Households with hard floors, short rugs and pets want the daily dust gone without doing it themselves. They need a small robot vacuum cleaner that works under beds and sofas, avoids stairs and recharges itself. It is sold online under the buyer's own brand and sent as a parcel. Returns eat the margin, so it must arrive intact. Owners must be able to empty it without turning it over, and to change wearing parts posted to them with one screwdriver.

It is used indoors, at 5 to 40 °C, among hair and fine dust. It must work with the brand's existing dock and adapter. The maker is an injection moulder that also assembles small appliances. Its largest press closes with 450 t, and its final line has no soldering stations.

| Target or limit | Value |
|---|---|
| Yearly volume | 200,000 |
| Factory cost, packed | at most US$45 |
| Furniture gap to pass under | 90 mm |
| Gap between chair legs, rigid parts | 340 mm |
| Mass, empty | at most 2.5 kg |
| Dirt held | 0.3 kg, at least 0.25 litre |
| Rated power | 22 W at 14.8 V |
| Run time | 1.7 h |
| Travel speed | at least 0.2 m/s |
| Suction at the floor | at least 800 Pa |
| Rug or sill edge to cross | 8 mm |
| Stairs | never drives over an edge |
| Person leaning on top | 100 N, anywhere |
| Parcel drop | 0.8 m, packed |
| Dock contacts | 95 mm apart, 9 mm above floor, 52 mm behind the front; faces at least 15 mm square |
| Adapter | 19 V, 0.6 A, plug 5.5 x 2.1 mm |
| Safety | IEC 60335-2-2 |

---

## What the floor asks of it

With 0.3 kg of dirt I design for 2.46 kg, or 24 N. I want the mass centre ahead of the drive axle so that a front caster stays down, and estimate it at 24 mm. With the caster's contact 108 mm ahead, the caster carries 24 × 24/108 = 5.3 N and each wheel 9.4 N.

The hard cases are an 8 mm edge, 100 N from above, and hair.

## Finding its way for US$45

A laser turret would map the room, but adds about 20 mm to a body that is already 79.5 mm high, and so misses the 90 mm gap. It also adds cost. The robot therefore wanders, guided by a sprung bumper, six obstacle sensors and a wall sensor. It covers the floor less evenly.

The body is round, so that it can turn where it stands.

## A mouth, not a roller

A 40 mm roller in its housing would take some 46 mm of the bin's 77 mm length over most of its height. Less than 0.2 litre would remain, and hair would wind round it. I use a plain mouth, 75 x 17 mm, fed by two side brushes. They sweep from 20 to 160 mm off the centre line, so they overlap the mouth and reach past the bumper at 152 mm. Deep carpet suffers.

A soft lip wipes the floor behind the mouth and leaves 5 mm ahead of it. About 500 mm² stays open, so 5 L/s enters at 10 m/s.

## Where bin, fan and battery go

A drawer to the rear would push the fan aside. Beside a 104 mm drawer on the centre line there is at most 71 mm of width at the fan's place, and its volute needs 79 mm. So the bin lifts out upward, under a hinged lid, and the fan stands behind it.

Bin volume is 49 × 101 × 51, plus 28 × 101 × 32 over the mouth's duct, less 18 × 64 × 50 for filter and screen: about 0.28 litre.

The pack is four 18650 cells. A flat row measures 74 x 68 mm, but only 40 mm lies between the walls of bin well and caster pocket. A two-by-two block, 37 mm square and 68 mm long, fits crosswise, and its 200 g holds the caster down.

## Suction

The impeller is 60 mm across and turns at 14,400 rpm, a tip speed of 45 m/s. Half of ρu² is 1.2 kPa. At 50 mm it would be 0.85 kPa, too little once filter and ducts take their share. Soft foam gaskets seal the joints, and a bulkhead keeps exhaust air out of the electronics.

The fan motor is brushless, because it runs fast for the whole cycle. Wheels and brushes get cheap brushed motors.

## Wheels that drop

A fixed wheel loses the floor when the belly rides on an edge. A vertical slide needs its own guides. Here the closed gear case is itself the suspension arm, pivoting on the motor's axis 53 mm ahead of the axle. It swings 25°, which gives 22 mm of drop. The spring pulls with 5.9 N at a 25.4 mm lever, or 2.8 N at the wheel. That is less than the wheel carries, so the arm rests on its upper stop on a flat floor.

| Axis | Needed | Given |
|---|---|---|
| Wheel | 0.20 N m on an 8 mm edge (9.4 N × 21.3 mm) | 0.1 rated, 0.3 peak |
| Wheel speed | 59 rpm for 0.2 m/s | 4,500/60 = 75 rpm |
| Side brush | bristle drag, to be measured | 0.03 N m rated, 0.12 peak; 140 rpm |
| Fan | 800 Pa at the floor | 0.008 N m rated |

A rib over each arm's stop runs up to just below the shell's deck, so a load there goes mainly through rib and arm into the wheel. The wheel stands outside the stop, and the arm's pivots take the tilting moment. With 100 N over one wheel, the axle sees most in its outer bush: 109 N × 9.5 mm / 20.7 mm³ = 50 MPa, low for steel. The axle runs in two sintered bushes.

## Edges, bumps and stairs

The caster's nose is a 40° ramp that starts at the height of the bumper's foot. The bumper moves 4 mm, then meets ribs on the chassis's rim. Two sprung arms push it out and move flags into optical switches.

Three sensors look down at the floor. The front one leads the caster's roller by 30 mm, which at 0.255 m/s leaves 0.12 s to stop. Just after reversing, the roller points ahead and leaves 18 mm, or 0.07 s, so the robot must set off slowly.

## Made by a moulder

At 40 s a shot, 200,000 pieces take 2,200 press hours, so one cavity serves each large part. The chassis covers 660 cm². At 0.5 t/cm² it needs 330 t, so it can be one piece.

| Pieces | Material | Process | What it asks of the shape |
|---|---|---|---|
| Chassis, shell, lid, bumper, wheel housings, gear cases, hubs, fan | ABS | injection moulded | mostly 2.5 to 3 mm walls on the large shells, draft, 3.5° where mould halves shut on each other |
| Bin and cover | clear ABS | injection moulded | slide for the outlet |
| Control lens, window, sensor pods | PC | injection moulded | gates out of sight |
| Gears | acetal against PA6 | injection moulded | unlike plastics in each mesh |
| Sleeves, bumper arms, caster holder, brush cases | acetal | injection moulded | plain running faces |
| Tyres, mouth lip | TPE | injection moulded | keys on the hub hold the tyre |
| Brush hubs | TPU | moulded over bristles | conical parting face |
| Axles, caster stem | C10C steel | cold headed, nickel plated | round wire, headed to a hexagon or a collar |
| Charging pads | brass | stamped, nickel plated | tabs turned over inside |
| Gaskets, flap, felt | foam, EPDM, felt | die cut | flat outlines |
| Springs | mostly stainless wire | coiled | hooked, seated or soldered |
| Boards | FR4 | etched, reflowed | screw holes |

The gear case, brush case and brush cover each serve both sides, which saves three moulds. Bought parts include motors, pack, pleated filter, switches, jack, latch, bushes, pins and screws.

## Leads without solder

The main board lies flat over the battery, with sockets along its edges. Brush motors, switch, jack and pads arrive with leads and plugs; wheel and fan motors have sockets. The wheel leads flex with their arms, and the bumper's lead has a loop. The brushes have their own plug series, so their plugs fit no other circuit.

## Building and mending

Wheel, brush and fan units are built first, then screwed into the chassis from above. Bumper and main board follow and the leads are plugged in. Eight screws from below close the shell. Pack, door and brushes go on underneath. The bin is already in the shell, put in before the lid.

The owner changes the filter without tools, a brush with one screw and the pack with two. The caster pulls out. A wheel module, and so a worn tyre, needs the shell off. The buyer must say whether owners change tyres; if so, the wheel well needs room for the wheel to slide off its axle.

## Check against the brief

| Target | Verdict |
|---|---|
| Volume | met: one cavity makes 200,000 in 2,200 of a year's 8,760 hours |
| Cost | not costed; parts, work and packing must be priced before release; no map, no roller, brushed drives and shared moulds serve it |
| Under furniture | met, 79.5 mm of 90 |
| Chair legs | met, 304 mm of 340; bristles bend |
| Mass | to be weighed; estimated at 2.16 kg |
| Dirt | volume met, 0.28 litre for 0.25; lifting 0.3 kg to be tested |
| Power | not shown yet: at 15,000 rpm the fan would take 14.8 W, with 7.4 W for wheels and brushes and up to 1.3 W for the boards, 23.5 W in all. The controller therefore holds the fan at 14,400 rpm, where it takes 14.8 × 0.96³ = 13.1 W and the whole robot 21.8 W. This costs 8% of the fan's pressure. The 0.2 W to spare rests on assumed currents; once brush drag is measured, the fan's speed must be set anew |
| Run time | met: with 3 Ah cells a new pack gives 44.4 Wh / 22 W = 2.0 h. Cells of 2.6 Ah would give 38.5 Wh / 22 W = 1.75 h, with no reserve for ageing, a weak cell or the way back to the dock |
| Speed | met, 0.255 m/s for 0.2 |
| Suction | to be tested, with the fan at 14,400 rpm and the mouth sealed. In use, 10 m/s under the lip means only 0.6 × 10² = 60 Pa plus entry loss; if the buyer wants 800 Pa there, the lip's gap must shrink |
| 8 mm edge | to be tested: torque suffices, but square on it needs a grip of 0.87. Brush hubs 4 mm above the floor would catch a narrow strip that the caster has already crossed. So the hubs hang at 8.4 mm and their soft arms at 8.3 mm, which clears the strip by 0.3 mm as drawn; tolerances and tyre wear must be added up. The arms are short enough to turn inside the belly's hollows, and the bristles slope at 25° to reach the floor. The tyre must climb a square edge in a trial or get coarser blocks that hook over it; the model has the finer blocks |
| Stairs | to be tested; nothing looks backward, so it may reverse only over floor just crossed |
| Leaning | to be tested; the axle holds, lid, bumper and deck away from the ribs are unproven, as are the arms' pivots; their stresses come first |
| Parcel drop | to be tested, once the packing is designed |
| Dock and adapter | fit met: pads 18 x 16 mm, 95 mm apart, 9 mm up, 52 mm behind the front; jack fits the plug, and the pack takes 0.55 A × 16.8 V = 9.2 W of the adapter's 11.4 W, which leaves 2.2 W for losses and boards. Four receivers seek the dock; the buyer must supply its signal for a trial |
| Safety | to be tested; the rocker switch cuts every drive, and screws close the battery bay |

The gear case's lip is its only seal, so fine dust may shorten gear life; a run in dust must show whether the gears last or the seam needs a gasket. Hair round brushes and caster, and running at 5 °C, are also untried.

design.py (build123d, millimetres) builds the pieces and their assembly, and ends with product, the parts list, where each made piece names the folder of its shop programs. Its other words: bodies: what moves as one, the first standing still; joins: how the copies of a body hold; joints: a tree, each at 0 in the pose drawn; after: joints that move first; holds_by: the pair that keeps a setting, or hand, or load; flexible: thin and springy; stops: copies that meet at the end of a range; couples: gears, screws, belts and cables; followers: pushed along until they touch; rolls: how it runs on the floor; springs: their two ends; cables: drawn only; order: each copy with the way it comes from, and how far; show: about six seconds of the product at work; set: formed after fitting; comes_out: pulls right out; along: threaded on before the wire is fixed; bends: pressed aside as the other moves; limbs: a latch, tab or flap that bends as part of its piece; yearly: how many are made in a year; spec: the ratings, loads, sizes and flows of such a product; drives: what moves each axis; tools: tool points with their payload. Part 1 of 4:

FILE: design.py
"""Round robot vacuum cleaner, 300 mm: two sprung wheel modules, two side brushes, suction mouth, lift-out bin, radial fan."""

import math

from build123d import *

# x is forward, y is the robot's left, z is up. A side is +1 on the left and -1 on the right.

SIDES = (1, -1)
CENTRE = [(0, 0)]


def both(*spots):
    """Each spot on the left, then on the right."""
    return [(x, side * y) for side in SIDES for x, y in spots]


def polar(r, angle, about=(0, 0)):
    return about[0] + r * math.cos(math.radians(angle)), about[1] + r * math.sin(math.radians(angle))


def slope(angle):
    return math.tan(math.radians(angle))


# Mouldings and their screws
WALL, THIN, THICK, RIB = 2.5, 1.6, 3, 1.4
DRAFT, RIB_DRAFT, SHUT_OFF = 1, 0.6, 3.5  # the last for edges along which the mould's halves shut on each other
ROUND, THIN_ROUND = 1.2, 0.8  # inside corners between walls
GATE_ROOM = 0.6  # the room opposite a gate's vestige
PILOT, BOSS, CLEAR = 2.05, 5.4, 2.9  # for 2.6 thread-forming screws
SMALL_PILOT, SMALL_BOSS, SMALL_CLEAR = 1.75, 4.8, 2.4  # for 2.2 thread-forming screws
SCREW_GRIP = 3.5  # depth at which a drafted pilot has its size
GRIP, SLIP, PLAY = 0.08, 0.05, 0.2  # on diameter: press fits, pins that are shut in at both ends, and running fits
KNURL = 0.08
PIN = 2  # pins of gears, hinges, handle and caster
FOAM, FOAM_GAP = 3, 2  # gasket sheet, free and squeezed: soft open-cell polyurethane with a sealed skin, 5 kPa at that squeeze
PCB, THIN_PCB = 1.6, 1.2

# Top shell, ring, lid and control strip
SHELL_R, SHELL_FOOT, SHOULDER_Z = 148, 22, 75.5
SHELL_END_X, BROW_R, BROW_FOOT, RETURN_ANGLES, RETURN_X = -2, 142.5, 66, (80, 92), 17
DECK_RIB_R, DECK_RIB_ANGLES, DECK_RIB_Z = 102, (128, 144, 170), 60
DECK_Z = 73.5
DECK_UNDER = DECK_Z - WALL
TOP_Z, LID_R, LID_FRONT = 78, 125, 85.8
LID_UNDER = TOP_Z - THICK
RING_IN, RING_OUT = 125.6, 133
STRIP_X, PANEL_X, TRIM_R, TRIM_WALL = (86.6, 102), 102.3, 125.3, 2
GATE_TAB, GATE_TAB_Y = (1, 4, 1.5), 3  # lens and panel are fed through tabs under their seam, side by side
KEY_X, KEY_SIZE = 94.3, (10, 26)
SWITCH_ANGLE, SWITCH_NOTCH, SWITCH_NOTCH_Z = -118, 28, 50
REAR_NOTCH_ANGLE, REAR_NOTCH_Z = 146, 36
HOOK_ANGLES = [side * a for side in SIDES for a in (15, 48, 118, 160)]
HOOK_R, HOOK_Z, HOOK_W = 125.4, 67.4, 6
PANEL_PEGS, PEG = both((110, 36)), 2.4
HINGE_X, HINGE_Y, HINGE_Z, HINGE_W, HINGE_HUB, HINGE_PIN_L = 99, 66, 73, 12.8, 2, 18
NECK_R, LID_SWING, CHEEK_Z = (HINGE_X - LID_FRONT, 18.2), 93, 65  # the open lid rests past centre
LENS_SCREWS, LENS_SEAT = both((90.5, HINGE_Y - 11), (90.5, HINGE_Y + 11)), 70
LENS_SLOT = 0.5  # the first socket locates the lens; the others give this much each way along it
LATCH_X, LATCH_Z, LATCH_SIZE = -112, DECK_Z - 0.8, (8, 12)
STRIKER_Z = LATCH_Z - 5.5
TAPER_X, TAPER = -30, 1  # the lid thins toward the rear, so that it can be pressed 2.3 into the latch, which needs 1.5

# Bumper
BUMPER_R, BUMPER_FOOT, BUMPER_TOP, BUMPER_END_X, BUMPER_RAMP_X = 152, 13, 79.5, 2.5, 14
BUMPER_LIP_R, BUMPER_SKIRT_R, BUMPER_END_Z = 144, 147, 73
WINDOW_Z, WINDOW_ANGLE, WINDOW_T = (40, 60), 82, 1.8
BUMPER_IN, WINDOW_BACK = BUMPER_R - WALL, BUMPER_R - 2 * WINDOW_T
BUMPER_TRAVEL = 4
BUMPER_YAW = 1.3  # a hit on one side turns it about the other side's sleeve, until its end meets the shell's skirt
TONGUE_X, TONGUE_Y, TONGUE_SEAT = 120, 44, 26
RAIL_Y, RAIL_Z, RAIL_T = 139.5, 25.25, 1.8
RETURN_FOOT = RAIL_Z + RAIL_T / 2 + 0.25
SLEEVE_D, SLEEVE_L, SLEEVE_FLANGE = 5.6, 3.2, 1.2
SLEEVE_POST, SLEEVE_SINK = 9, 0.8  # a sleeve is sunk into a post, whose top carries what slides or turns on it
STOP_RIB_ANGLES = [side * a for side in SIDES for a in (5, 15, 27, 40)]  # the bumper's travel ends on these ribs of the chassis
LEVER_X, LEVER_Y, LEVER_SEAT, LEVER_T, LEVER_TIP_Y, LEVER_TIP_R = 134, 25, 33.4, 3, 62, 3
LEVER_Z, LEVER_HALF = LEVER_SEAT + SLEEVE_L / 2, 2.5
SLEEVES = [(spot, z) for x, y, z in ((TONGUE_X, TONGUE_Y, TONGUE_SEAT), (LEVER_X, LEVER_Y, LEVER_SEAT)) for spot in both((x, y))]
PUSH_Y, PUSH_SEAT_X, PUSH_D, PUSH_WIRE = 33, 118.5, 4.4, 0.6  # bumper springs
FLAG_X, FLAG_TOP, BEAM_Y = 103, 53, 21
FLAG_GAP = 1  # at rest, from a flag's edge to its beam
EYE_BOARD_R, EYE_BOARD_Z, EYE_LUGS, EYE_WING = (134, 147.5), 47, both((127, 58)), (46.5, 118.5)  # a wing runs on past each front tower
EYE_ANGLES, EYE_OPENINGS = (-66, -45, -32, -10, 10, 32, 45), ((-50, 50), (66, 114), (123, 140))  # the first pair follows the wall on the right
EYE_LAND = 1.2
BEACON_ANGLE, SHADE_ANGLES = 58.5, (0, *EYE_ANGLES)  # a dock receiver on each side, and two in the middle holder
SHADE_R, SHADE_CELL, SHADE_H, SHADE_WALL = (136.8, 147.7), 7, 7.2, 1.2  # sensor holders
SHADE_PEGS, SHADE_PEG = both((136.4, 7.4)), 1.5

# Chassis
BELLY_Z, BELLY_R, LEDGE_Z, LEDGE_R, RIM_R, RIM_Z = 9.5, 123, 17.5, 132, 145, 24
FLOOR_Z, LEDGE_TOP, ROOT_Z = BELLY_Z + THICK, LEDGE_Z + THICK, 7
RIM_WALLS, RIB_Z, REAR_RIB_R, WELL_RIBS_X = ((29, 57.5, 42), (93, REAR_NOTCH_ANGLE - 1.5, 52)), 30, 120.4, (-20, -2, 15, 32)
TOWER_R, TOWER_ANGLES = 136, (54.5, 109.5, 155)
TOWERS = both(*[polar(TOWER_R, a) for a in TOWER_ANGLES], (-40, 68))
TOWER_Z, TOWER_D, TOWER_BORE = 59, 9.4, 5.8
SWITCH_FACE, SWITCH_Z, ROCKER_AT, JACK_AT = 143.8, 37, 6.5, -7
ROCKER_BODY, ROCKER_SWING, JACK_BODY = (8.8, 13.4), 20, 8
EXHAUST_Z, EXHAUST_W, EXHAUST_ANGLES = 25, 2.8, [180 + 2.5 * k for k in range(-9, 10)]
BULKHEAD_X = -126.6  # with the rear towers it shuts off a chamber between the fan's spout and the exhaust slots
LABEL_X, LABEL_SIZE = -45, (38, 90)
VENTS = both(*[(-88 + 7 * k, 50 + 9 * k) for k in range(5)])
PAD_X, PAD_Y, PAD_SIZE, PAD_T, PAD_TAB = 100, 47.5, 18, 0.5, 5
PAD_WINDOW = (7, 5.5)  # the plug on a pad's lead goes up through it
BAY_X, BAY_Y, BAY_Z, PACK = (55, 93.6), 35.2, 51, (37, 68, 37)
PLUG_AT, PLUG_SIZE, PLUG_Z, PLUG_ROOF = (100.4, -28.8), (6, 9), 28, 2.3
FORKS_X, FORK_Y = WELL_RIBS_X[1:3], 60
DOOR_SCREWS, DOOR_SEAT, DOOR_T = both((72, 42.5)), 14.4, 2.5
POD_R, POD_ANGLES, POD_SIZE, POD_H, POD_EAR, POD_Z, POD_CELL_Y, POD_WALL = 138, (0, 66, -66), (8, 18), 10.5, 14.5, 17.5, 4.2, 1.2

# Boards
MAIN_X, MAIN_Y, MAIN_Z, MAIN_SCREWS = (58, 118), 50, 57, both((62, 29), (88, 29))
BUZZER_AT = (65, 16)
CONTROL_SIZE, CONTROL_TOP, CONTROL_SCREWS = (16, 64), 66.5, both((KEY_X, 27))
TOUCH_D, TOUCH_WIRE, CONTROL_SOCKET_Y, EYE_SOCKET_ANGLE = 7, 0.4, 18, -18.5
SOCKETS = {  # on the main board's edges: x, y, the way it faces, pins
    "fan": (64.5, MAIN_Y, 90, 4), "power": (62.8, -MAIN_Y, -90, 2), "jack": (70.7, -MAIN_Y, -90, 2),
    **{f"{hand} {name}": (x, side * MAIN_Y, side * 90, count) for hand, side in (("left", 1), ("right", -1)) for name, x, count in (("wheel", 82.8, 7), ("brush", 94.9, 2), ("drop", 104, 3))},
    **{name: (MAIN_X[1], y, 0, count) for name, y, count in (
        ("left pad", 39.5, 2), ("control", 28.5, 5), ("front drop", 16, 3), ("caster", 5.5, 3), ("battery", -5, 3), ("bumper", -23.2, 11), ("right pad", -39.5, 2))}}

# Wheel modules. Gear case sizes run from the motor's face outward.
WHEEL_D, WHEEL_W, WHEEL_Y, HUB_D, TREADS, TYRE_STRETCH = 65, 18, 122, 54, 20, 0.6
HUB_KEY, HUB_KEYS = (1.4, 6), 6  # height and width, and how many on each half of the rim
AXLE_Z, WHEEL_IN = WHEEL_D / 2, WHEEL_Y - WHEEL_W / 2
PINION, SHIFT, BACKLASH = 12, 0.3, 0.1
WHEEL_STAGES = ((0.5, 48), (0.6, 48), (0.7, 45))  # module and teeth: 60 to 1
WHEEL_AXES = [-sum(m * (PINION + z) / 2 for m, z in WHEEL_STAGES[:k]) for k in range(4)]
PIVOT_X, DROP = -WHEEL_AXES[3], 25
WHEEL_GEARS = ((3, 6), (6.5, 10.5), (11.3, 16.8))  # faces of the three wheels
CASE_Y, CASE_R, CASE_FLOOR, CASE_SPLIT, CASE_ROOF, CASE_W = 93, (15, 19.5), 2, 13, 17.3, 19
CASE_EARS = [*both((-18, 19.5)), (-PIVOT_X - 22, 0)]
COLLAR_D, COLLAR_L, KEEPER_Z = 29, 6, 7.4
AXLE_D, AXLE_HEX, AXLE_ENDS, AXLE_HEX_L = 5.95, 5, (1.6, 32), 8
BUSH, BUSH_Z = (6, 9, 5), (1.2, 17)
WHEEL_MOTOR, MOTOR_HOLES, MOTOR_NOSE, SHAFT, SHAFT_FLAT = (24.4, 30.8), both((0, 8.5)), 6.4, 2, 0.6
HORN_L, HORN_EYE, HORN_W, HORN_T = 34.5, 26, 6, 3
SEAT_Z, HOOD_WALL, GEAR_HOOD_Z, WHEEL_HOOD_Z = 26, WALL, 62.5, 67.3
ARM_ROOM, THRUST_H = 1.3, 1  # on each side of the arm; the pivot's thrust boss takes up most of it
GEAR_HOOD, WHEEL_HOOD = (-27.5, 68.8, CASE_Y - ARM_ROOM, CASE_Y + CASE_W + ARM_ROOM), (-34.5, 39, WHEEL_IN - 1.2, WHEEL_IN + WHEEL_W + 2)
HOUSING_EARS, EAR_R, EAR_T, EAR_SINK, GUSSET_H = [(-35, 103), (15, 84.5), (46.5, 120.5)], 4.3, 2.5, 0.8, 12
PULL_Y, PULL_D, PULL_WIRE = CASE_Y + CASE_SPLIT + HORN_T / 2, 5.4, 0.6  # suspension springs
ANCHOR_X, ANCHOR_D, ANCHOR_W, SPRING_WINDOW = 11, 2.4, 3.4, (5, 31, 100.5)  # the bar for the rear hook, and the window over it
DROP_SWITCH, DROP_SWITCH_Z, DROP_SWITCH_HOLES, PLUNGER_AT = (12.8, 5.8, 6.5), 63.2, [(side * 3.25, -5) for side in SIDES], 2.2
PLUNGER_L, PLUNGER_TRAVEL, PLUNGER_PRESS = 2.6, 2, 1.4  # it switches at 0.8, as the wheel reaches its lower stop

# Side brushes. Gear case sizes run from its underside up.
BRUSH_X, BRUSH_Y, BRUSH_R, BRUSH_TURN, SCOOP_R = 87, 90, 70, 73, 16
BRUSH_STAGES = ((0.5, 36), (0.5, 36), (0.5, 44))  # 33 to 1
BRUSH_AXES = [sum(m * (PINION + z) / 2 for m, z in BRUSH_STAGES[k:]) for k in range(4)]
BRUSH_GEARS = ((8.7, 11.4), (5.6, 8.3), (2.2, 5.2))
BOX_R, BOX_FLOOR, BOX_SPLIT, BOX_TOP, BOX_NOSE = 13.8, 2, 11.6, 13.8, (10, 4)
BOX_EARS, BOX_SCREWS, BOX_EAR_T, CUP_H = both((22, 17)), both((5, 15.5)), 2, 14
BRUSH_MOTOR, SPINDLE_D, SPINDLE_SQUARE, SPINDLE_ENDS = (32, 19.5), 7, 4.6, (-5, -8.2)
SPINDLE_TOP_D, SPINDLE_GATE_R, GEAR_GATE_R = 8.4, 3.2, 5.5  # the gates of spindle and first gear run in grooves of the cover
BRUSH_HUB_R, BRUSH_FOOT, BRUSH_ARM_R, BRUSH_ARM_Z, TUFT_D, STRAND_D = 11, 8.4, 18, 13.3, 2.4, 0.7  # hub, arms and screw pass over an edge of 8
BRUSH_DROOP = 25  # as moulded, the straight bristles end 12 below the floor, which bends them flat

# Caster
CASTER_X, TRAIL, ROLLER_D, ROLLER_W, HOLDER_R, HOLDER_TOP = 114, 6, 16, 12, 16, 25
HOLDER_FOOT, NOSE_Z, NOSE_ANGLE = 3, 13, 40  # its nose is a ramp for sills, from the height of the bumper's foot
CASTER_WELL_Z, CASTER_BOSS_Z, STEM_D, STEM_COLLAR, STEM_ENDS, CASTER_EYE_X = 27, 36, 4, (7, 1.2), (19, 38.5), 104

# Air path
MOUTH_X, MOUTH_Y, THROAT_X, THROAT_Y, THROAT_Z = (32, 49), 37.5, (33, 44), 24, 30
MOUTH_SEAT, MOUTH_SCREWS, MOUTH_FLANGE_Y = FLOOR_Z + 1.4, both((40, 46.2)), 50
LIP_T, LIP_GAP, LIP_RISE_X = 1.4, 5, (33, 44)  # the lip wipes the floor behind the mouth, and leaves this gap ahead of it
BIN_X, BIN_Y, BIN_TOP, BIN_LEAN, BIN_STEP_X, BIN_LIFT = (-26, 51.8), 52, 66, 5, 23, 70
BIN_WALL = 2
BIN_STEP_Z, COVER_TOP = THROAT_Z + FOAM_GAP, BIN_TOP + 1.8
WELL, WELL_TOP = (-30, 52.8, -BIN_Y - 0.6, BIN_Y + 0.6), 55
TRAY_Z = WELL_TOP + 0.3
OUTLET_Y, OUTLET_Z = 26, (18.5, 29.5)
OUTLET_SEAL, OUTLET_GAP = 2.5, 2.2
CATCH_W, CATCH_FOOT, CATCH_TOP, CATCH_T, CATCH_LEG, CATCH_BARB = 16, 58.6, 73.8, 1.2, 3.9, 1  # the cover's press latch; its leg stands off the bin's wall
BIN_HINGE_Y, KNUCKLE_R, KNUCKLE_X, BIN_LUG_X, COVER_SWING = 56.5, 2.6, (8, 13.6), (13.8, 17.8), 120  # x from the handle's axis
FILTER, PLEAT_DEPTH, FILTER_RIM = (14, 64, 48.5), 10, 3
SCREEN_T, SCREEN_H, MESH_T, WEDGE_W, WEDGE_FOOT, GUIDE_DRAFT = 2, FILTER[2] + FILTER[0] * slope(BIN_LEAN), 0.5, 2.5, 0.8, 0.5
BAIL_X, BAIL_Y, BAIL_Z, BAIL_REACH, BAIL_T, BAIL_W = 11, 41, 70.6, 33, 3.5, 7
FAN_X, IMPELLER_D, EYE_D, BLADES = -77, 60, 26, 7
INTAKE_R, INTAKE_FOOT, PLATE_Z, SCROLL_TOP, FAN_SEAT = 32, FLOOR_Z + FOAM_GAP, (33, 35), 46, 50.4
SHROUD_Z, BLADE_Z, IMPELLER_HUB_Z, BACK_Z = 36, (37.2, 43.7), 39.2, 45.2
SCROLL_CENTRE, SCROLL_R, SPOUT_X, SPOUT_W, SCROLL_WALL = (2, 5), 37.5, -51, 21, 1.8
FAN_EARS = [*both((31, 42)), (-43, -10)]
SCROLL_SCREWS = [polar(SCROLL_R + 3.4, a, SCROLL_CENTRE) for a in (95, 215, 320)]
FAN_MOTOR, FAN_MOTOR_HOLES, FAN_SHAFT, GROMMET = (32, 18), both((0, 8)), 3, (8, 5.5, 1.5)
EYELET = (3.4, 4.6, 0.3)  # diameter, length and flange: the screw clamps it, not the rubber


# ---------------------------------------------------------------- sketches


def rect(x0, x1, y0, y1, r=0, grow=0):
    with BuildSketch() as s:
        with Locations(((x0 + x1) / 2, (y0 + y1) / 2)):
            w, h = abs(x1 - x0) + 2 * grow, abs(y1 - y0) + 2 * grow
            RectangleRounded(w, h, r + grow) if r else Rectangle(w, h)
    return s.sketch


def centred(w, h, r=0, at=(0, 0), grow=0):
    return rect(at[0] - w / 2, at[0] + w / 2, at[1] - h / 2, at[1] + h / 2, r, grow)


def disc(d, at=(0, 0)):
    with BuildSketch() as s:
        with Locations(at):
            Circle(d / 2)
    return s.sketch


def outline(*corners):
    """A polygon; a third number rounds that corner."""
    turn = sum(a[0] * b[1] - a[1] * b[0] for a, b in zip(corners, corners[1:] + corners[:1]))
    with BuildSketch() as s:
        Polygon(*[c[:2] for c in corners[:: 1 if turn > 0 else -1]], align=None)
        for x, y, r in (c for c in corners if len(c) == 3):
            fillet(s.vertices().sort_by_distance((x, y, 0))[0], r)
    return s.sketch


def hull(a, ra, b, rb):
    """Two circles and the tangents between them."""
    way = math.degrees(math.atan2(b[1] - a[1], b[0] - a[0]))
    lean = math.degrees(math.acos((ra - rb) / math.dist(a, b)))
    with BuildSketch() as s:
        with BuildLine():
            ThreePointArc(polar(ra, way + lean, a), polar(ra, way + 180, a), polar(ra, way - lean, a))
            Line(polar(ra, way - lean, a), polar(rb, way - lean, b))
            ThreePointArc(polar(rb, way - lean, b), polar(rb, way, b), polar(rb, way + lean, b))
            Line(polar(rb, way + lean, b), polar(ra, way + lean, a))
        make_face()
    return s.sketch


def sector(r0, r1, a0, a1, about=(0, 0)):
    with BuildSketch() as s:
        with BuildLine():
            ThreePointArc(*[polar(r1, a, about) for a in (a0, (a0 + a1) / 2, a1)])
            Line(polar(r1, a1, about), polar(r0, a1, about))
            ThreePointArc(*[polar(r0, a, about) for a in (a1, (a0 + a1) / 2, a0)])
            Line(polar(r0, a0, about), polar(r1, a0, about))
        make_face()
    return s.sketch


def merged(*sketches, less=(), within=None):
    with BuildSketch() as s:
        for sketch in sketches:
            add(sketch)
        for sketch in less:
            add(sketch, mode=Mode.SUBTRACT)
        if within:
            add(within, mode=Mode.INTERSECT)
    return s.sketch


def hexagon(across_flats):
    return outline(*[polar(across_flats / math.sqrt(3), a) for a in range(0, 360, 60)])


def flatted(d, flat):
    """A round section with one flat."""
    return merged(disc(d), less=[rect(flat, d, -d, d)])


def teeth(module, count, shift, gap_first=False):
    """Involute spur teeth, 20 degrees; a tooth or a gap lies on +x."""
    involute = lambda a: math.tan(a) - a
    pitch, pressure = module * count / 2, math.radians(20)
    base, root, tip = pitch * math.cos(pressure), pitch + module * (shift - 1.25), pitch + module * (shift + 1)
    thick = module * (math.pi / 2 + 2 * shift * math.tan(pressure)) - BACKLASH / 2
    half = lambda r: math.degrees(thick / 2 / pitch + involute(pressure) - involute(math.acos(min(base / r, 1))))
    low, step = max(base, root), 360 / count
    flank = (low, 0.6 * low + 0.4 * tip, tip)
    edges = []
    for a in (step * (k + gap_first / 2) for k in range(count)):
        for way in SIDES:
            edges.append(Edge.make_three_point_arc(*[polar(r, a + way * half(r)) for r in flank]))
            if low > root:
                edges.append(Edge.make_line(polar(root, a + way * half(low)), polar(low, a + way * half(low))))
        edges.append(Edge.make_three_point_arc(*[polar(tip, a + k * half(tip)) for k in (-1, 0, 1)]))
        edges.append(Edge.make_three_point_arc(polar(root, a + half(low)), polar(root, a + step / 2), polar(root, a + step - half(low))))
    return Face(Wire.combine(edges)[0])


# ---------------------------------------------------------------- features

FRONT, SIDE = Plane.YZ, Plane.XZ  # FRONT: sketch (y, z), along +x. SIDE: sketch (x, z), along -y.


def prism(sketches, z0, z1, angle=DRAFT, true_at=None, on=Plane.XY):
    """Sketches extruded from z0 to z1, narrowing that way by the draft angle; true to size at z0, or at true_at."""
    solids, way = [], Vector(0, 0, math.copysign(1, z1 - z0))
    for sketch in sketches if isinstance(sketches, list) else [sketches]:
        for face in sketch.faces():
            solid = Solid.extrude(face.moved(Location((0, 0, z0))), way * abs(z1 - z0))
            if angle:
                walls = [f for f in solid.faces() if abs(f.normal_at().Z) < 0.5]
                solid = solid.draft(walls, Plane((0, 0, z0 if true_at is None else true_at), z_dir=way), angle)
            solids.append(solid.moved(on.location))
    return solids


def pins(spots, d, z0, z1, angle=DRAFT, true_at=None, on=Plane.XY):
    return prism([disc(d, spot) for spot in spots], z0, z1, angle, true_at, on)


def turned(*corners, arc=360, at=(0, 0)):
    """A profile of (r, z) corners revolved about z, evenly to both sides of +x."""
    solid = Solid.revolve((SIDE * outline(*corners)).face(), arc, Axis.Z)
    return solid.moved(Location((*at, 0), (0, 0, -arc / 2)))


def lofted(*levels):
    """A ruled loft through (sketch, z) levels."""
    return Solid.make_loft([sketch.wire().moved(Location((0, 0, z))) for sketch, z in levels], ruled=True)


def pad(*size, **more):
    add(prism(*size, **more))


def pocket(*size, **more):
    add(prism(*size, **more), mode=Mode.SUBTRACT)


def boss(*size, **more):
    add(pins(*size, **more))


def bore(spots, d, z0, z1, angle=0, **more):
    add(pins(spots, d, z0, z1, angle, **more), mode=Mode.SUBTRACT)


def pilot(spots, d, mouth, foot):
    """A deep cored hole for a thread-forming screw: drafted, and true to size where the screw grips."""
    bore(spots, d, mouth, foot, RIB_DRAFT, true_at=mouth + math.copysign(SCREW_GRIP, foot - mouth))


def seat(spots, d, mouth, foot):
    """A bore that grips over its last 2.9 mm, behind a long taper."""
    grip = foot + math.copysign(2.9, mouth - foot)
    bore(spots, d, grip, foot)
    bore(spots, d, grip, mouth, -3)


def lead_in(spots, d, z, way, size=0.3):
    """A chamfer at the mouth of a bore that opens toward way, +1 up or -1 down."""
    bore(spots, d, z - way * size, z + way * size, -45)


def level(edges, z):
    """The edges that lie at one height."""
    return edges.filter_by(lambda edge: all(abs((edge @ t).Z - z) < 0.001 for t in (0, 0.5, 1)))


def rounded(solid, z, r):
    """A solid with its edges at one height rounded."""
    return solid.fillet(r, level(solid.edges(), z))


def roots(p, z):
    """The edges along which walls stand on the flat face at one height."""
    return p.faces().filter_by(Plane.XY).filter_by_position(Axis.Z, z - 0.001, z + 0.001).sort_by(SortBy.AREA)[-1].inner_wires().edges()


def on_spots(spots):
    return [(p.X, p.Y) for p in spots]


# ---------------------------------------------------------------- shell, ring, lid and strip


def switch_plane():
    """The outer face of the switch panel, which leans in by its draft; z points outward."""
    out = Vector(*polar(1, SWITCH_ANGLE), slope(RIB_DRAFT))
    return Plane((*polar(SWITCH_FACE - (SWITCH_Z - RIM_Z) * slope(RIB_DRAFT), SWITCH_ANGLE), SWITCH_Z), x_dir=(*polar(1, SWITCH_ANGLE + 90), 0), z_dir=out)


def shell_notches():
    """The notches in the skirt, for the switch panel and for the exhaust. Their edges lean, since the mould shuts off along them"""
    switch = Rot(0, 0, SWITCH_ANGLE) * rect(SHELL_R - 6, SHELL_R + 2, -SWITCH_NOTCH / 2, SWITCH_NOTCH / 2)
    exhaust = sector(SHELL_R - 6, SHELL_R + 2, REAR_NOTCH_ANGLE, 360 - REAR_NOTCH_ANGLE)
    return [*prism(switch, SHELL_FOOT - 2, SWITCH_NOTCH_Z, SHUT_OFF, SWITCH_Z), *prism(exhaust, SHELL_FOOT - 2, REAR_NOTCH_Z, SHUT_OFF, (SHELL_FOOT + REAR_NOTCH_Z) / 2)]


def bumper_room():
    """What the shell leaves to the bumper: all outside the brow and ahead of the skirt's two ends."""
    step = turned((BROW_R + 0.55, 15), (BROW_R, BROW_FOOT - 1), (BROW_R - 0.2, DECK_Z + 0.2), (BROW_R - 2.2, SHOULDER_Z + 0.4), (BROW_R - 2.2, 85), (160, 85), (160, 15), arc=200)
    return step & prism(rect(SHELL_END_X, 200, -200, 200), 90, 10, true_at=SHELL_FOOT)[0]


def front_opening():
    """All that lies ahead of the two return walls, whose front edges lean"""
    return prism(rect(RETURN_X, 200, -200, 200), SHELL_FOOT - 2, TOP_Z, SHUT_OFF, RETURN_FOOT)[0]


def lens_slot(d, spot):
    """A hole of that width at a screw of the lens: round at the first, and a slot along the lens at the others."""
    x, y = spot
    return disc(d, spot) if spot == LENS_SCREWS[0] else hull((x, y - LENS_SLOT), d / 2, (x, y + LENS_SLOT), d / 2)


def tray_outline(grow=0):
    """The top of the bin well, with a finger recess on each side."""
    return merged(rect(WELL[0] - 3, WELL[1] + 1.8, -BIN_Y - 5.5, BIN_Y + 5.5, 6, grow), centred(38, 2 * BIN_Y + 42, 6, (BAIL_X, 0), grow))


def bulkhead(half):
    """The wall across the rear, from tower to tower."""
    reach = polar(TOWER_R, TOWER_ANGLES[2])[1] - 2
    return rect(BULKHEAD_X - half, BULKHEAD_X + half, -reach, reach)


def spout_notch(grow=0):
    """Where the fan's spout passes through the bulkhead."""
    far = SCROLL_CENTRE[1] + SCROLL_R + SCROLL_WALL + 0.4
    return rect(BULKHEAD_X - 4, BULKHEAD_X + 3, far - SPOUT_W - 2 * SCROLL_WALL - 0.8, far, 0, grow)


def make_top_shell():
    top_r = SHELL_R - (SHOULDER_Z - SHELL_FOOT) * slope(DRAFT)
    hinges = both((HINGE_X, HINGE_Y))
    with BuildPart() as p:
        add(turned((0, DECK_Z), (RING_OUT + 0.2, DECK_Z), (RING_OUT + 0.3, SHOULDER_Z), (top_r, SHOULDER_Z - 1, 5), (SHELL_R, SHELL_FOOT),
                   (SHELL_R - WALL, SHELL_FOOT), (top_r - WALL, SHOULDER_Z - 1 - WALL, 2.6), (RING_OUT + 3, SHOULDER_Z - WALL, 2),
                   (RING_OUT + 1.4, DECK_UNDER), (0, DECK_UNDER)))
        # The front half steps in under the bumper
        add(turned((BROW_R - WALL, BROW_FOOT), (BROW_R + 0.5, BROW_FOOT), (BROW_R + 0.7, DECK_Z), (BROW_R - WALL - 0.2, DECK_Z), arc=183))
        fillet(p.edges(Select.NEW).filter_by(lambda edge: edge.length > BROW_R).sort_by(SortBy.LENGTH)[0], ROUND)
        returns = prism([sector(BROW_R - WALL, SHELL_R - 1.8, side * RETURN_ANGLES[0], side * RETURN_ANGLES[1]) for side in SIDES], DECK_UNDER + 1.3, RETURN_FOOT, RIB_DRAFT)
        add([wall - front_opening() for wall in returns])  # behind the bumper's gaps, over its rails
        add(bumper_room(), mode=Mode.SUBTRACT)
        add(shell_notches(), mode=Mode.SUBTRACT)
        # Top of the bin well, and the tongue that closes its rear wall over the fan's intake
        pad(tray_outline(WALL), DECK_Z - 1, TRAY_Z, true_at=DECK_Z)
        fillet(level(p.edges(Select.NEW), DECK_UNDER), ROUND)
        add(rounded(prism(tray_outline(), DECK_Z, TRAY_Z + WALL)[0], TRAY_Z + WALL, THIN_ROUND), mode=Mode.SUBTRACT)
        pocket(rect(*WELL, 5, 0.6), TRAY_Z - 1, TRAY_Z + WALL + 1, 0)
        pad(rect(WELL[0] - 2.7, WELL[0] - 0.8, -INTAKE_R - 1.6, INTAKE_R + 1.6), TRAY_Z, PLATE_Z[1] + 1, RIB_DRAFT)
        # Ribs under the rear of the deck
        spokes = [Rot(0, 0, side * a) * rect(DECK_RIB_R, top_r - 1.8, -RIB / 2 - 0.1, RIB / 2 + 0.1) for a in DECK_RIB_ANGLES for side in SIDES]
        ties = [rect(-math.sqrt(DECK_RIB_R**2 - y**2), WELL[0] - 4, y - RIB / 2 - 0.1, y + RIB / 2 + 0.1) for _, y in both((0, 28), (0, 50))]
        pad([sector(DECK_RIB_R - RIB / 2 - 0.1, DECK_RIB_R + RIB / 2 + 0.1, 122, 238), *spokes, *ties], DECK_Z - 0.3, DECK_RIB_Z, RIB_DRAFT)
        # Upper part of the exhaust chamber's wall, with a tongue that closes the notch over the fan's spout
        wall = merged(bulkhead(0.9), *[merged(Rot(0, 0, side * TOWER_ANGLES[2]) * rect(TOWER_R + 1.5, top_r - 1.8, -0.9, 0.9), disc(BOSS + 2.6, polar(TOWER_R, side * TOWER_ANGLES[2]))) for side in SIDES])
        pad(wall, DECK_Z - 0.3, TOWER_Z + 1.1, RIB_DRAFT)
        pad(merged(bulkhead(0.9), within=spout_notch(-0.1)), DECK_Z - 0.3, SCROLL_TOP + 2.4, RIB_DRAFT)
        # Bosses for the case screws and the control board
        boss(TOWERS, BOSS, DECK_Z - 0.5, TOWER_Z, RIB_DRAFT, true_at=TOWER_Z)
        pilot(TOWERS, PILOT, TOWER_Z, DECK_UNDER + 0.4)
        lead_in(TOWERS, PILOT, TOWER_Z, -1, 0.5)
        boss(CONTROL_SCREWS, SMALL_BOSS, DECK_UNDER, CONTROL_TOP)
        bore(CONTROL_SCREWS, SMALL_PILOT, CONTROL_TOP, DECK_Z)
        # The lid's hinges: cheeks, slots, blind cradles for the pins, and sockets for the lens that shuts them in
        slot = HINGE_W / 2 + 0.3
        pad([rect(x - 38, x + 9, y + side * (slot + 0.05), y + side * (slot + 2.05)) for x, y in hinges for side in SIDES], DECK_UNDER, CHEEK_Z, RIB_DRAFT)
        fillet(level(p.edges(Select.LAST), DECK_UNDER).filter_by(GeomType.LINE), THIN_ROUND)
        pad([centred(6.5, HINGE_PIN_L + 4, 1, spot) for spot in hinges], DECK_UNDER, DECK_UNDER - 1.4)
        pad([lens_slot(SMALL_BOSS + 3.4, spot) for spot in LENS_SCREWS], DECK_UNDER, LENS_SEAT - THIN)
        pocket([rect(x - NECK_R[1] - 1.5, x + 3.6, y - slot, y + slot) for x, y in hinges], DECK_UNDER - 2, DECK_Z, 0)
        cradle = hull((HINGE_X, HINGE_Z), (PIN + PLAY) / 2, (HINGE_X, HINGE_Z + 3), (PIN + PLAY) / 2 + 0.1)
        for _, y in hinges:
            pocket(cradle, y - HINGE_PIN_L / 2 - 0.4, y + HINGE_PIN_L / 2 + 0.4, 0, on=SIDE)
        pocket([lens_slot(SMALL_BOSS + 0.2, spot) for spot in LENS_SCREWS], LENS_SEAT, DECK_Z, -3)
        pocket([lens_slot(SMALL_CLEAR, spot) for spot in LENS_SCREWS], CHEEK_Z, LENS_SEAT, 0)
        # Catches for the ring's hooks
        pad([Rot(0, 0, a) * rect(HOOK_R - 1.9, HOOK_R - 0.1, -4, 4) for a in HOOK_ANGLES], DECK_UNDER, HOOK_Z + 0.1)
        pocket([Rot(0, 0, a) * rect(HOOK_R - 0.1, HOOK_R + 2, -HOOK_W / 2 - 0.3, HOOK_W / 2 + 0.3) for a in HOOK_ANGLES], DECK_UNDER, DECK_Z, 0)
        # The latch's sunk seat, and openings for the key's spring and lamps and for the panel's pegs
        pad(centred(*LATCH_SIZE, 0.5, (LATCH_X, 0), 2.6), DECK_UNDER, LATCH_Z - WALL)
        pocket(centred(*LATCH_SIZE, at=(LATCH_X, 0), grow=1.2), DECK_Z, LATCH_Z)
        pocket([centred(*LATCH_SIZE, at=(LATCH_X, 0), grow=0.1), centred(TOUCH_D + 2, KEY_SIZE[1], 3, (KEY_X, 0))], LATCH_Z - WALL, DECK_Z, 0)
        bore(PANEL_PEGS, PEG + 0.1, DECK_UNDER, DECK_Z)
        bore([BUZZER_AT, *[polar(4.2, a, BUZZER_AT) for a in range(0, 360, 60)]], 2, DECK_UNDER, DECK_Z)  # sound holes
    return p.part


def hook_width(reach):
    """A hook's tapered width, from its leg inward by reach."""
    return prism(rect(HOOK_R - reach, HOOK_R + 2, -HOOK_W / 2, HOOK_W / 2), DECK_Z + 1, HOOK_Z - 3, SHUT_OFF, DECK_Z)[0]


def make_trim_ring():
    leg = outline((HOOK_R + 0.08, DECK_Z + 1), (HOOK_R, HOOK_Z), (HOOK_R - 0.55, HOOK_Z), (HOOK_R - 0.55, HOOK_Z - 0.5),
                  (HOOK_R + 0.4, HOOK_Z - 2.2), (HOOK_R + 1.1, HOOK_Z - 2.2), (HOOK_R + 1.3, DECK_Z + 1))
    hook = prism(leg, -HOOK_W, HOOK_W, 0, on=SIDE)[0] & hook_width(2)
    with BuildPart() as p:
        add(turned((RING_IN, DECK_Z), (RING_IN + 0.1, TOP_Z, 0.4), (RING_IN + 2.4, TOP_Z, 4), (RING_OUT - 0.1, SHOULDER_Z + 0.4, 0.8), (RING_OUT, DECK_Z),
                   (RING_OUT - 2.2, DECK_Z), (RING_OUT - 2.3, DECK_Z + 0.8), (RING_IN + 2.5, TOP_Z - 2.5), (RING_IN + 2.4, DECK_Z)))
        add([Rot(0, 0, a) * hook for a in HOOK_ANGLES])  # snap hooks
    return p.part


def gooseneck():
    """The side outline of a hinge arm."""
    axis, (inner, outer) = (HINGE_X, HINGE_Z), NECK_R
    spoke = hull(axis, HINGE_HUB, polar((inner + outer) / 2, 271, axis), (outer - inner) / 2 - 0.05)
    rear = HINGE_X - outer
    root = outline((rear, HINGE_Z), (LID_FRONT, HINGE_Z), (LID_FRONT - 0.1, LID_UNDER + 0.5), (rear - 33, LID_UNDER + 0.5), (rear - 1, DECK_Z + 0.5))
    return merged(sector(inner, outer, 180, 271, axis), spoke, root)


def across_hinge(side_view, y):
    """A side outline over the tapered width of a hinge arm."""
    width = prism(rect(40, 110, y - HINGE_W / 2, y + HINGE_W / 2), TOP_Z, 50, SHUT_OFF, true_at=HINGE_Z)[0]
    return prism(side_view, -y - HINGE_W, -y + HINGE_W, 0, on=SIDE)[0] & width


def lid_taper():
    """What is cut from under the rear of the lid."""
    far = 2 * LID_R
    return prism(outline((TAPER_X, LID_UNDER), (-far, LID_UNDER), (-far, LID_UNDER + TAPER * (far + TAPER_X) / (LID_R + TAPER_X))), -far, far, 0, on=SIDE)[0]


def make_lid():
    plate = merged(disc(2 * LID_R), within=rect(-200, LID_FRONT, -200, 200))
    with BuildPart() as p:
        pad(plate, TOP_Z, LID_UNDER, 0)
        fillet(p.faces().sort_by(Axis.Z)[-1].edges(), 0.6)
        add(lid_taper(), mode=Mode.SUBTRACT)
        # Two ribs push the bin home as the lid is pressed shut
        pad([centred(7, RIB, at=spot) for spot in both((BIN_X[1] - 8, BIN_Y - 5))], LID_UNDER, COVER_TOP + 0.35, RIB_DRAFT)
        # Hinge arms
        for x, y in both((HINGE_X, HINGE_Y)):
            add(across_hinge(gooseneck(), y))
            bore([(x, HINGE_Z)], PIN + SLIP, -y - HINGE_W, -y + HINGE_W, on=SIDE)
        # Arrowhead for the latch
        half = [(0.6, STRIKER_Z), (1.7, STRIKER_Z + 1.5), (1.7, STRIKER_Z + 1.9), (1.2, STRIKER_Z + 2.5), (1.3, LID_UNDER + TAPER)]
        head = prism(outline(*half, *[(-y, z) for y, z in half[::-1]]), LATCH_X - 2, LATCH_X + 2, 0, on=FRONT)[0]
        add(head & prism(centred(3, 6, at=(LATCH_X, 0)), LID_UNDER + TAPER, STRIKER_Z - 1)[0])
    return p.part


def make_control_lens():
    under = TOP_Z - TRIM_WALL
    with BuildPart() as p:
        pad(merged(disc(2 * TRIM_R), within=rect(*STRIP_X, -200, 200)), under, TOP_Z, 0)
        chamfer(p.faces().sort_by(Axis.Z)[-1].edges().sort_by(Axis.X)[0], 0.8)
        pocket(hull((KEY_X, (KEY_SIZE[0] - KEY_SIZE[1]) / 2), KEY_SIZE[0] / 2, (KEY_X, (KEY_SIZE[1] - KEY_SIZE[0]) / 2), KEY_SIZE[0] / 2), TOP_Z, TOP_Z - 0.5, 50)  # touch key
        # Rails, pads that hold the hinge pins down, and a screw on each side of a hinge, since the lens is the open lid's stop
        pad([rect(x - 0.7, x + 0.7, -50, 50) for x in (STRIP_X[0] + 1.2, STRIP_X[1] - 1.2)], under, DECK_Z)
        pad([centred(3, 2, at=spot) for spot in both(*[(HINGE_X, HINGE_Y + side * (HINGE_W / 2 + 1.6)) for side in SIDES])], under, HINGE_Z + (PIN + PLAY) / 2)
        pad([centred(3, 2.4, at=spot) for spot in both(*[(STRIP_X[0] + 1.6, HINGE_Y + side * (HINGE_W / 2 - 0.8)) for side in SIDES])], under, under - 0.2, 0)  # the arms bear close to the screws
        pad(centred(*GATE_TAB[:2], at=(STRIP_X[1] - GATE_TAB[0] / 2, GATE_TAB_Y)), under, under - GATE_TAB[2], 0)
        boss(LENS_SCREWS, SMALL_BOSS, under, LENS_SEAT, RIB_DRAFT)
        pilot(LENS_SCREWS, SMALL_PILOT, LENS_SEAT, under)
    return p.part


def make_front_panel():
    under = TOP_Z - TRIM_WALL
    segment = lambda inset: merged(disc(2 * (TRIM_R - inset)), within=rect(PANEL_X + inset, 200, -200, 200))
    with BuildPart() as p:
        pad(segment(0), TOP_Z, under, 0)
        fillet(p.faces().sort_by(Axis.Z)[-1].edges(), 0.6)
        # Rim for the tape, and pegs
        pad(merged(segment(0.8), less=[segment(2.2)]), under, DECK_Z, 0)
        pad(centred(*GATE_TAB[:2], at=(PANEL_X + GATE_TAB[0] / 2, -GATE_TAB_Y)), under, under - GATE_TAB[2], 0)
        boss(PANEL_PEGS, PEG, under, DECK_UNDER, true_at=DECK_Z)
    return p.part


# ---------------------------------------------------------------- bumper


def bumper_ends():
    """What is cut from the ring behind the bumper's ends and above their ramps."""
    rise = (BUMPER_TOP - BUMPER_END_Z) / (BUMPER_RAMP_X - BUMPER_END_X)
    corners = (-170, -20), (BUMPER_END_X, -20), (BUMPER_END_X, BUMPER_END_Z), (BUMPER_RAMP_X + 1, BUMPER_TOP + rise), (BUMPER_RAMP_X + 1.5, 110), (-170, 110)
    return prism(outline(*corners), -190, 190, 0, on=SIDE)[0]


def skirt_opening():
    """What the bumper's foot encloses, in plan. Toward the two ends its edge runs straight, and leans to the mould's pull"""
    x, y = polar(BUMPER_SKIRT_R, 90 - SHUT_OFF)
    rear = (-x, y + 2 * x * slope(SHUT_OFF))
    return merged(disc(2 * BUMPER_SKIRT_R), outline((x, y), rear, (rear[0], -rear[1]), (x, -y)))


def eye_lands():
    """The outermost openings meet the wall at a slant, so their edges are cut back to a land: the far ones from ahead, the near ones from behind"""
    (near, far), (low, high) = EYE_OPENINGS[-1], WINDOW_Z
    ahead, behind = math.sqrt((BUMPER_R - WINDOW_T) ** 2 - (far + EYE_LAND / 2) ** 2), math.sqrt(WINDOW_BACK**2 - (near - EYE_LAND) ** 2)
    return (prism([rect(side * (far - 5.4), side * (far + 2.6), low + 1, high - 1, 3) for side in SIDES], BUMPER_R, ahead, RIB_DRAFT, true_at=60, on=FRONT),
            prism([rect(side * (near - 1.5), side * (near + 0.5), low + 4, high - 4) for side in SIDES], behind - 4, behind, SHUT_OFF, true_at=behind, on=FRONT))


def window_gate_room():
    """A notch in the rebate's ledge, from behind, for the window's gate"""
    end = BUMPER_R - WINDOW_T / 2 + 0.1
    return prism(rect(-4.5, 4.5, WINDOW_Z[0] - GATE_ROOM, WINDOW_Z[0] + 3), WINDOW_BACK - 2, end, SHUT_OFF, true_at=end, on=FRONT)


def tongue_slot(y):
    """Its rear end holds the bumper on; its front end stays 0.8 clear of the sleeve, so that a hit goes into the chassis's rim."""
    return hull((TONGUE_X + 0.2, y), SLEEVE_D / 2 + 0.2, (TONGUE_X + BUMPER_TRAVEL + 0.6, y), SLEEVE_D / 2 + 0.2)


def make_bumper():
    low, high = WINDOW_Z
    within = pins(CENTRE, 2 * (BUMPER_IN + 0.2), 0, BUMPER_TOP, 0)[0]
    with BuildPart() as p:
        add(turned((BUMPER_SKIRT_R, BUMPER_FOOT), (BUMPER_R, BUMPER_FOOT + 0.3, 2.5), (BUMPER_R, BUMPER_TOP - 2, 4), (BUMPER_LIP_R, BUMPER_TOP), (BUMPER_LIP_R, BUMPER_TOP - WALL),
                   (BUMPER_IN, BUMPER_TOP - 1.6 - WALL, 1.8), (BUMPER_IN, high + 1.6), (WINDOW_BACK, high), (WINDOW_BACK, low), (BUMPER_IN, low - 1.6),
                   (BUMPER_IN, BUMPER_FOOT + 2.8), (BUMPER_SKIRT_R, BUMPER_FOOT + 2), arc=184))
        add(bumper_ends(), mode=Mode.SUBTRACT)
        pocket(skirt_opening(), BUMPER_FOOT - 1, BUMPER_FOOT + 3, 0)
        # Rebate for the window, and the openings behind it
        add(turned((BUMPER_R - WINDOW_T, low), (BUMPER_R + WINDOW_T, low - 0.3), (BUMPER_R + WINDOW_T, high + 0.3), (BUMPER_R - WINDOW_T, high), arc=2 * WINDOW_ANGLE + 0.1), mode=Mode.SUBTRACT)
        spans = sorted({tuple(sorted(side * y for y in span)) for span in EYE_OPENINGS for side in SIDES})
        pocket([rect(*span, low + 2, high - 2, 3) for span in spans], BUMPER_R + 2, 30, RIB_DRAFT, true_at=100, on=FRONT)
        for cuts in (*eye_lands(), window_gate_room()):
            add(cuts, mode=Mode.SUBTRACT)
        # Slotted tongues
        for x, y in both((TONGUE_X, TONGUE_Y)):
            blade = prism(centred(14, SLEEVE_L - 0.35, at=(y, TONGUE_SEAT + SLEEVE_L / 2)), BUMPER_R, x - 8, RIB_DRAFT, true_at=x + 2, on=FRONT)[0]
            add(blade & prism(hull((x, y), 5.5, (BUMPER_R + 8, y), 6), 0, 40, 0)[0] & within)
            pocket(tongue_slot(y), TONGUE_SEAT - 1, TONGUE_SEAT + 5, 0)
        # Rails that carry the two ends, between the chassis's rim and the shell
        for side in SIDES:
            add(prism(centred(14, RAIL_T, at=(side * (RAIL_Y + 7), RAIL_Z)), 60, BUMPER_END_X, RIB_DRAFT, true_at=25, on=FRONT)[0] & within)
        # Lugs for the sensor board
        for x, y in EYE_LUGS:
            lug = prism(centred(6, 5.2, at=(y, EYE_BOARD_Z - 2.6)), BUMPER_R, x - 3.5, RIB_DRAFT, true_at=x + 7, on=FRONT)[0]
            add(lug & within)
        bore(EYE_LUGS, SMALL_PILOT, EYE_BOARD_Z - 6, EYE_BOARD_Z + 1)
        # Forks that steady the board's two wings
        prongs = [centred(4, THIN, at=(side * (EYE_WING[1] + 0.5), EYE_BOARD_Z + PCB / 2 + way * (PCB + THIN + 0.3) / 2)) for side in SIDES for way in SIDES]
        add([prong & within for prong in prism(prongs, 96, 83, RIB_DRAFT, true_at=90, on=FRONT)])
    return p.part


def shade_limit():
    """All that lies behind the sensor holder's mouth, which leans."""
    return prism(rect(0, SHADE_R[1], -20, 20), 0, 2 * SHADE_H, SHUT_OFF)[0]


def make_sensor_holder():
    """A black hood with two cells that look along +x. Its middle fin runs on to the window, so that no light gets from one cell into the other"""
    (rear, front), half, fin = SHADE_R, SHADE_CELL + 1.5 * SHADE_WALL, SHADE_WALL / 2
    with BuildPart() as p:
        pad(merged(rect(rear, front + 1, -half, half), *[disc(SHADE_PEG + 1.1, spot) for spot in SHADE_PEGS]), 0, SHADE_H + SHADE_WALL, RIB_DRAFT)
        add(shade_limit(), mode=Mode.INTERSECT)
        cells = prism([rect(rear + SHADE_WALL, front + 2, side * fin, side * (fin + SHADE_CELL), 0.8) for side in SIDES], 0, SHADE_H, RIB_DRAFT)
        add([rounded(cell, SHADE_H, SHADE_WALL / 2) for cell in cells], mode=Mode.SUBTRACT)
        pad(rect(front - 1, BUMPER_R - WINDOW_T - 0.1, -fin, fin), 0, SHADE_H, RIB_DRAFT)
        pad(rect(EYE_BOARD_R[1] + 0.2, BUMPER_R - WINDOW_T - 0.1, -fin, fin), 0, -PCB - 2, RIB_DRAFT)
        boss(SHADE_PEGS, SHADE_PEG - 0.1, 0, -PCB)
    return p.part


def make_bumper_window():
    low, high = WINDOW_Z
    with BuildPart() as p:
        add(turned((BUMPER_R - WINDOW_T, low + 0.05), (BUMPER_R, low), (BUMPER_R, high), (BUMPER_R - WINDOW_T, high - 0.05), arc=2 * WINDOW_ANGLE))
    return p.part


def make_sleeve():
    with BuildPart() as p:
        add(turned((CLEAR / 2, -SLEEVE_SINK), (SLEEVE_D / 2 - 0.3, -SLEEVE_SINK), (SLEEVE_D / 2, 0.3 - SLEEVE_SINK), (SLEEVE_D / 2, SLEEVE_L), (SLEEVE_POST / 2, SLEEVE_L),
                   (SLEEVE_POST / 2, SLEEVE_L + SLEEVE_FLANGE), (CLEAR / 2, SLEEVE_L + SLEEVE_FLANGE)))
    return p.part


def lever_tip():
    """The middle of the left arm's tip, from its pivot: it touches the bumper's wall."""
    return math.sqrt((BUMPER_IN - LEVER_TIP_R) ** 2 - LEVER_TIP_Y**2) - LEVER_X, LEVER_TIP_Y - LEVER_Y


def make_left_bumper_arm():
    """A bell crank about its pivot: the tip pushes the bumper, and the flag on the tail enters an optical switch."""
    tip, flag, edge, half = lever_tip(), FLAG_X - LEVER_X, BEAM_Y + FLAG_GAP - LEVER_Y, LEVER_T / 2
    with BuildPart() as p:
        shape = merged(disc(10), disc(2 * LEVER_TIP_R, tip), outline((-LEVER_HALF, 0), (LEVER_HALF, 0), (tip[0] + 1.8, tip[1]), (-LEVER_HALF, tip[1])), rect(flag - 1.5, 0, edge, 2.5))
        pad(shape, -half, half, 0)
        pad(rect(flag - 0.9, flag + 0.9, edge, 2.3), half, FLAG_TOP - LEVER_Z, RIB_DRAFT)
        boss([(PUSH_Y - LEVER_Y, 0)], 2.6, -LEVER_HALF + 0.5, -LEVER_HALF - 3, 3, on=FRONT)  # spring peg
        bore(CENTRE, SLEEVE_D + PLAY, -half, half)
    return p.part


def make_right_bumper_arm():
    left = make_left_bumper_arm()
    with BuildPart() as p:
        add(left)
        mirror(about=Plane.XZ, mode=Mode.REPLACE)
    return p.part

# ---------------------------------------------------------------- chassis


def underside(lift=0):
    """All that lies under the belly and its two brush scoops, raised by lift."""
    shift, ledge, crease = 0.4 * lift, LEDGE_Z + lift, 2 + lift / 3
    belly = turned((0, -20), (0, BELLY_Z + lift), (BELLY_R - shift, BELLY_Z + lift, crease), (LEDGE_R - shift, ledge, crease), (260, ledge), (260, -20))
    return belly.fuse(*[turned((0, ledge), (SCOOP_R + shift, ledge, crease), (SCOOP_R + shift + 12, ledge - 12), (0, ledge - 12), at=spot) for spot in both((BRUSH_X, BRUSH_Y))]).clean()


def hood_outline(side, grow=0, front=GEAR_HOOD[1]):
    """The room of a wheel module in plan: gear case and wheel."""
    (x0, x1, y0, y1), (u0, u1, v0, v1) = [(a - grow, b + grow, c - grow, d + grow) for a, b, c, d in ((GEAR_HOOD[0], front, *GEAR_HOOD[2:]), WHEEL_HOOD)]
    r, nook = 1.5 + grow, [grow] if grow else []
    corners = (x0, y0, r), (x1, y0, r), (x1, y1, r), (u1, y1, *nook), (u1, v1, r), (u0, v1, r), (u0, v0, r), (x0, v0, *nook)
    return outline(*[(x, side * y, *more) for x, y, *more in corners])


def collar_notch(side, way):
    """The half bearing for a gear case's collar, open upward (+1) or downward (-1)."""
    r = (COLLAR_D + 0.3) / 2
    return prism(hull((PIVOT_X, AXLE_Z), r, (PIVOT_X, AXLE_Z + 20 * way), r + 20 * slope(SHUT_OFF)), -side * (GEAR_HOOD[2] - 4.5), -side * (GEAR_HOOD[2] + 0.8), 0, on=SIDE)[0]


def brush_place(side):
    """A brush drive's place: its x runs from the brush to the motor."""
    return Location((BRUSH_X, side * BRUSH_Y, LEDGE_TOP), (0, 0, -side * BRUSH_TURN))


def pod_places():
    """The three drop sensors, and the sensor over the caster's roller."""
    drops = [Location((*polar(POD_R, a), POD_Z), (0, 0, a + 180 * (a > 0))) for a in POD_ANGLES]
    return [*drops, Location((CASTER_EYE_X, 0, CASTER_WELL_Z))]


def placed(place, spots):
    return on_spots([(place * Pos(*spot)).position for spot in spots])


def pad_slots():
    return [centred(PAD_TAB + 0.4, 1.2, at=(x, y + side * (PAD_SIZE - PAD_T) / 2)) for x, y in both((PAD_X, PAD_Y)) for side in SIDES]


def panel_holes():
    return [centred(*ROCKER_BODY, at=(ROCKER_AT, 0), grow=0.1), disc(JACK_BODY + 0.2, (JACK_AT, 0))]


def lip_outline(grow=0):
    """The inside of the mouth's lip."""
    return rect(*MOUTH_X, -MOUTH_Y, MOUTH_Y, 0.6, THIN + 0.1 + grow)


def bay_outline(grow=0):
    return rect(*BAY_X, -BAY_Y, BAY_Y, 2, grow)


def door_ears(d):
    return [hull((x, y - math.copysign(12, y)), d / 2, (x, y), d / 2) for x, y in DOOR_SCREWS]


def plug_pocket(grow=0):
    """The side room of the bay, where the battery is unplugged with only the door off."""
    return rect(BAY_X[1] - 6, PLUG_AT[0] + PLUG_SIZE[0] / 2 + 0.8, -BAY_Y, 2 * PLUG_AT[1] + BAY_Y, 2, grow)


def rib_section(at):
    """The corners of a rib on the floor, with its rounded root."""
    root = RIB / 2 + (RIB_Z - FLOOR_Z) * slope(RIB_DRAFT)
    half = [(RIB / 2, RIB_Z), (root, FLOOR_Z, THIN_ROUND), (root + 1, FLOOR_Z), (root + 1, FLOOR_Z - 1)]
    return [(at + side * out, *more) for side in SIDES for out, *more in half[::side]]
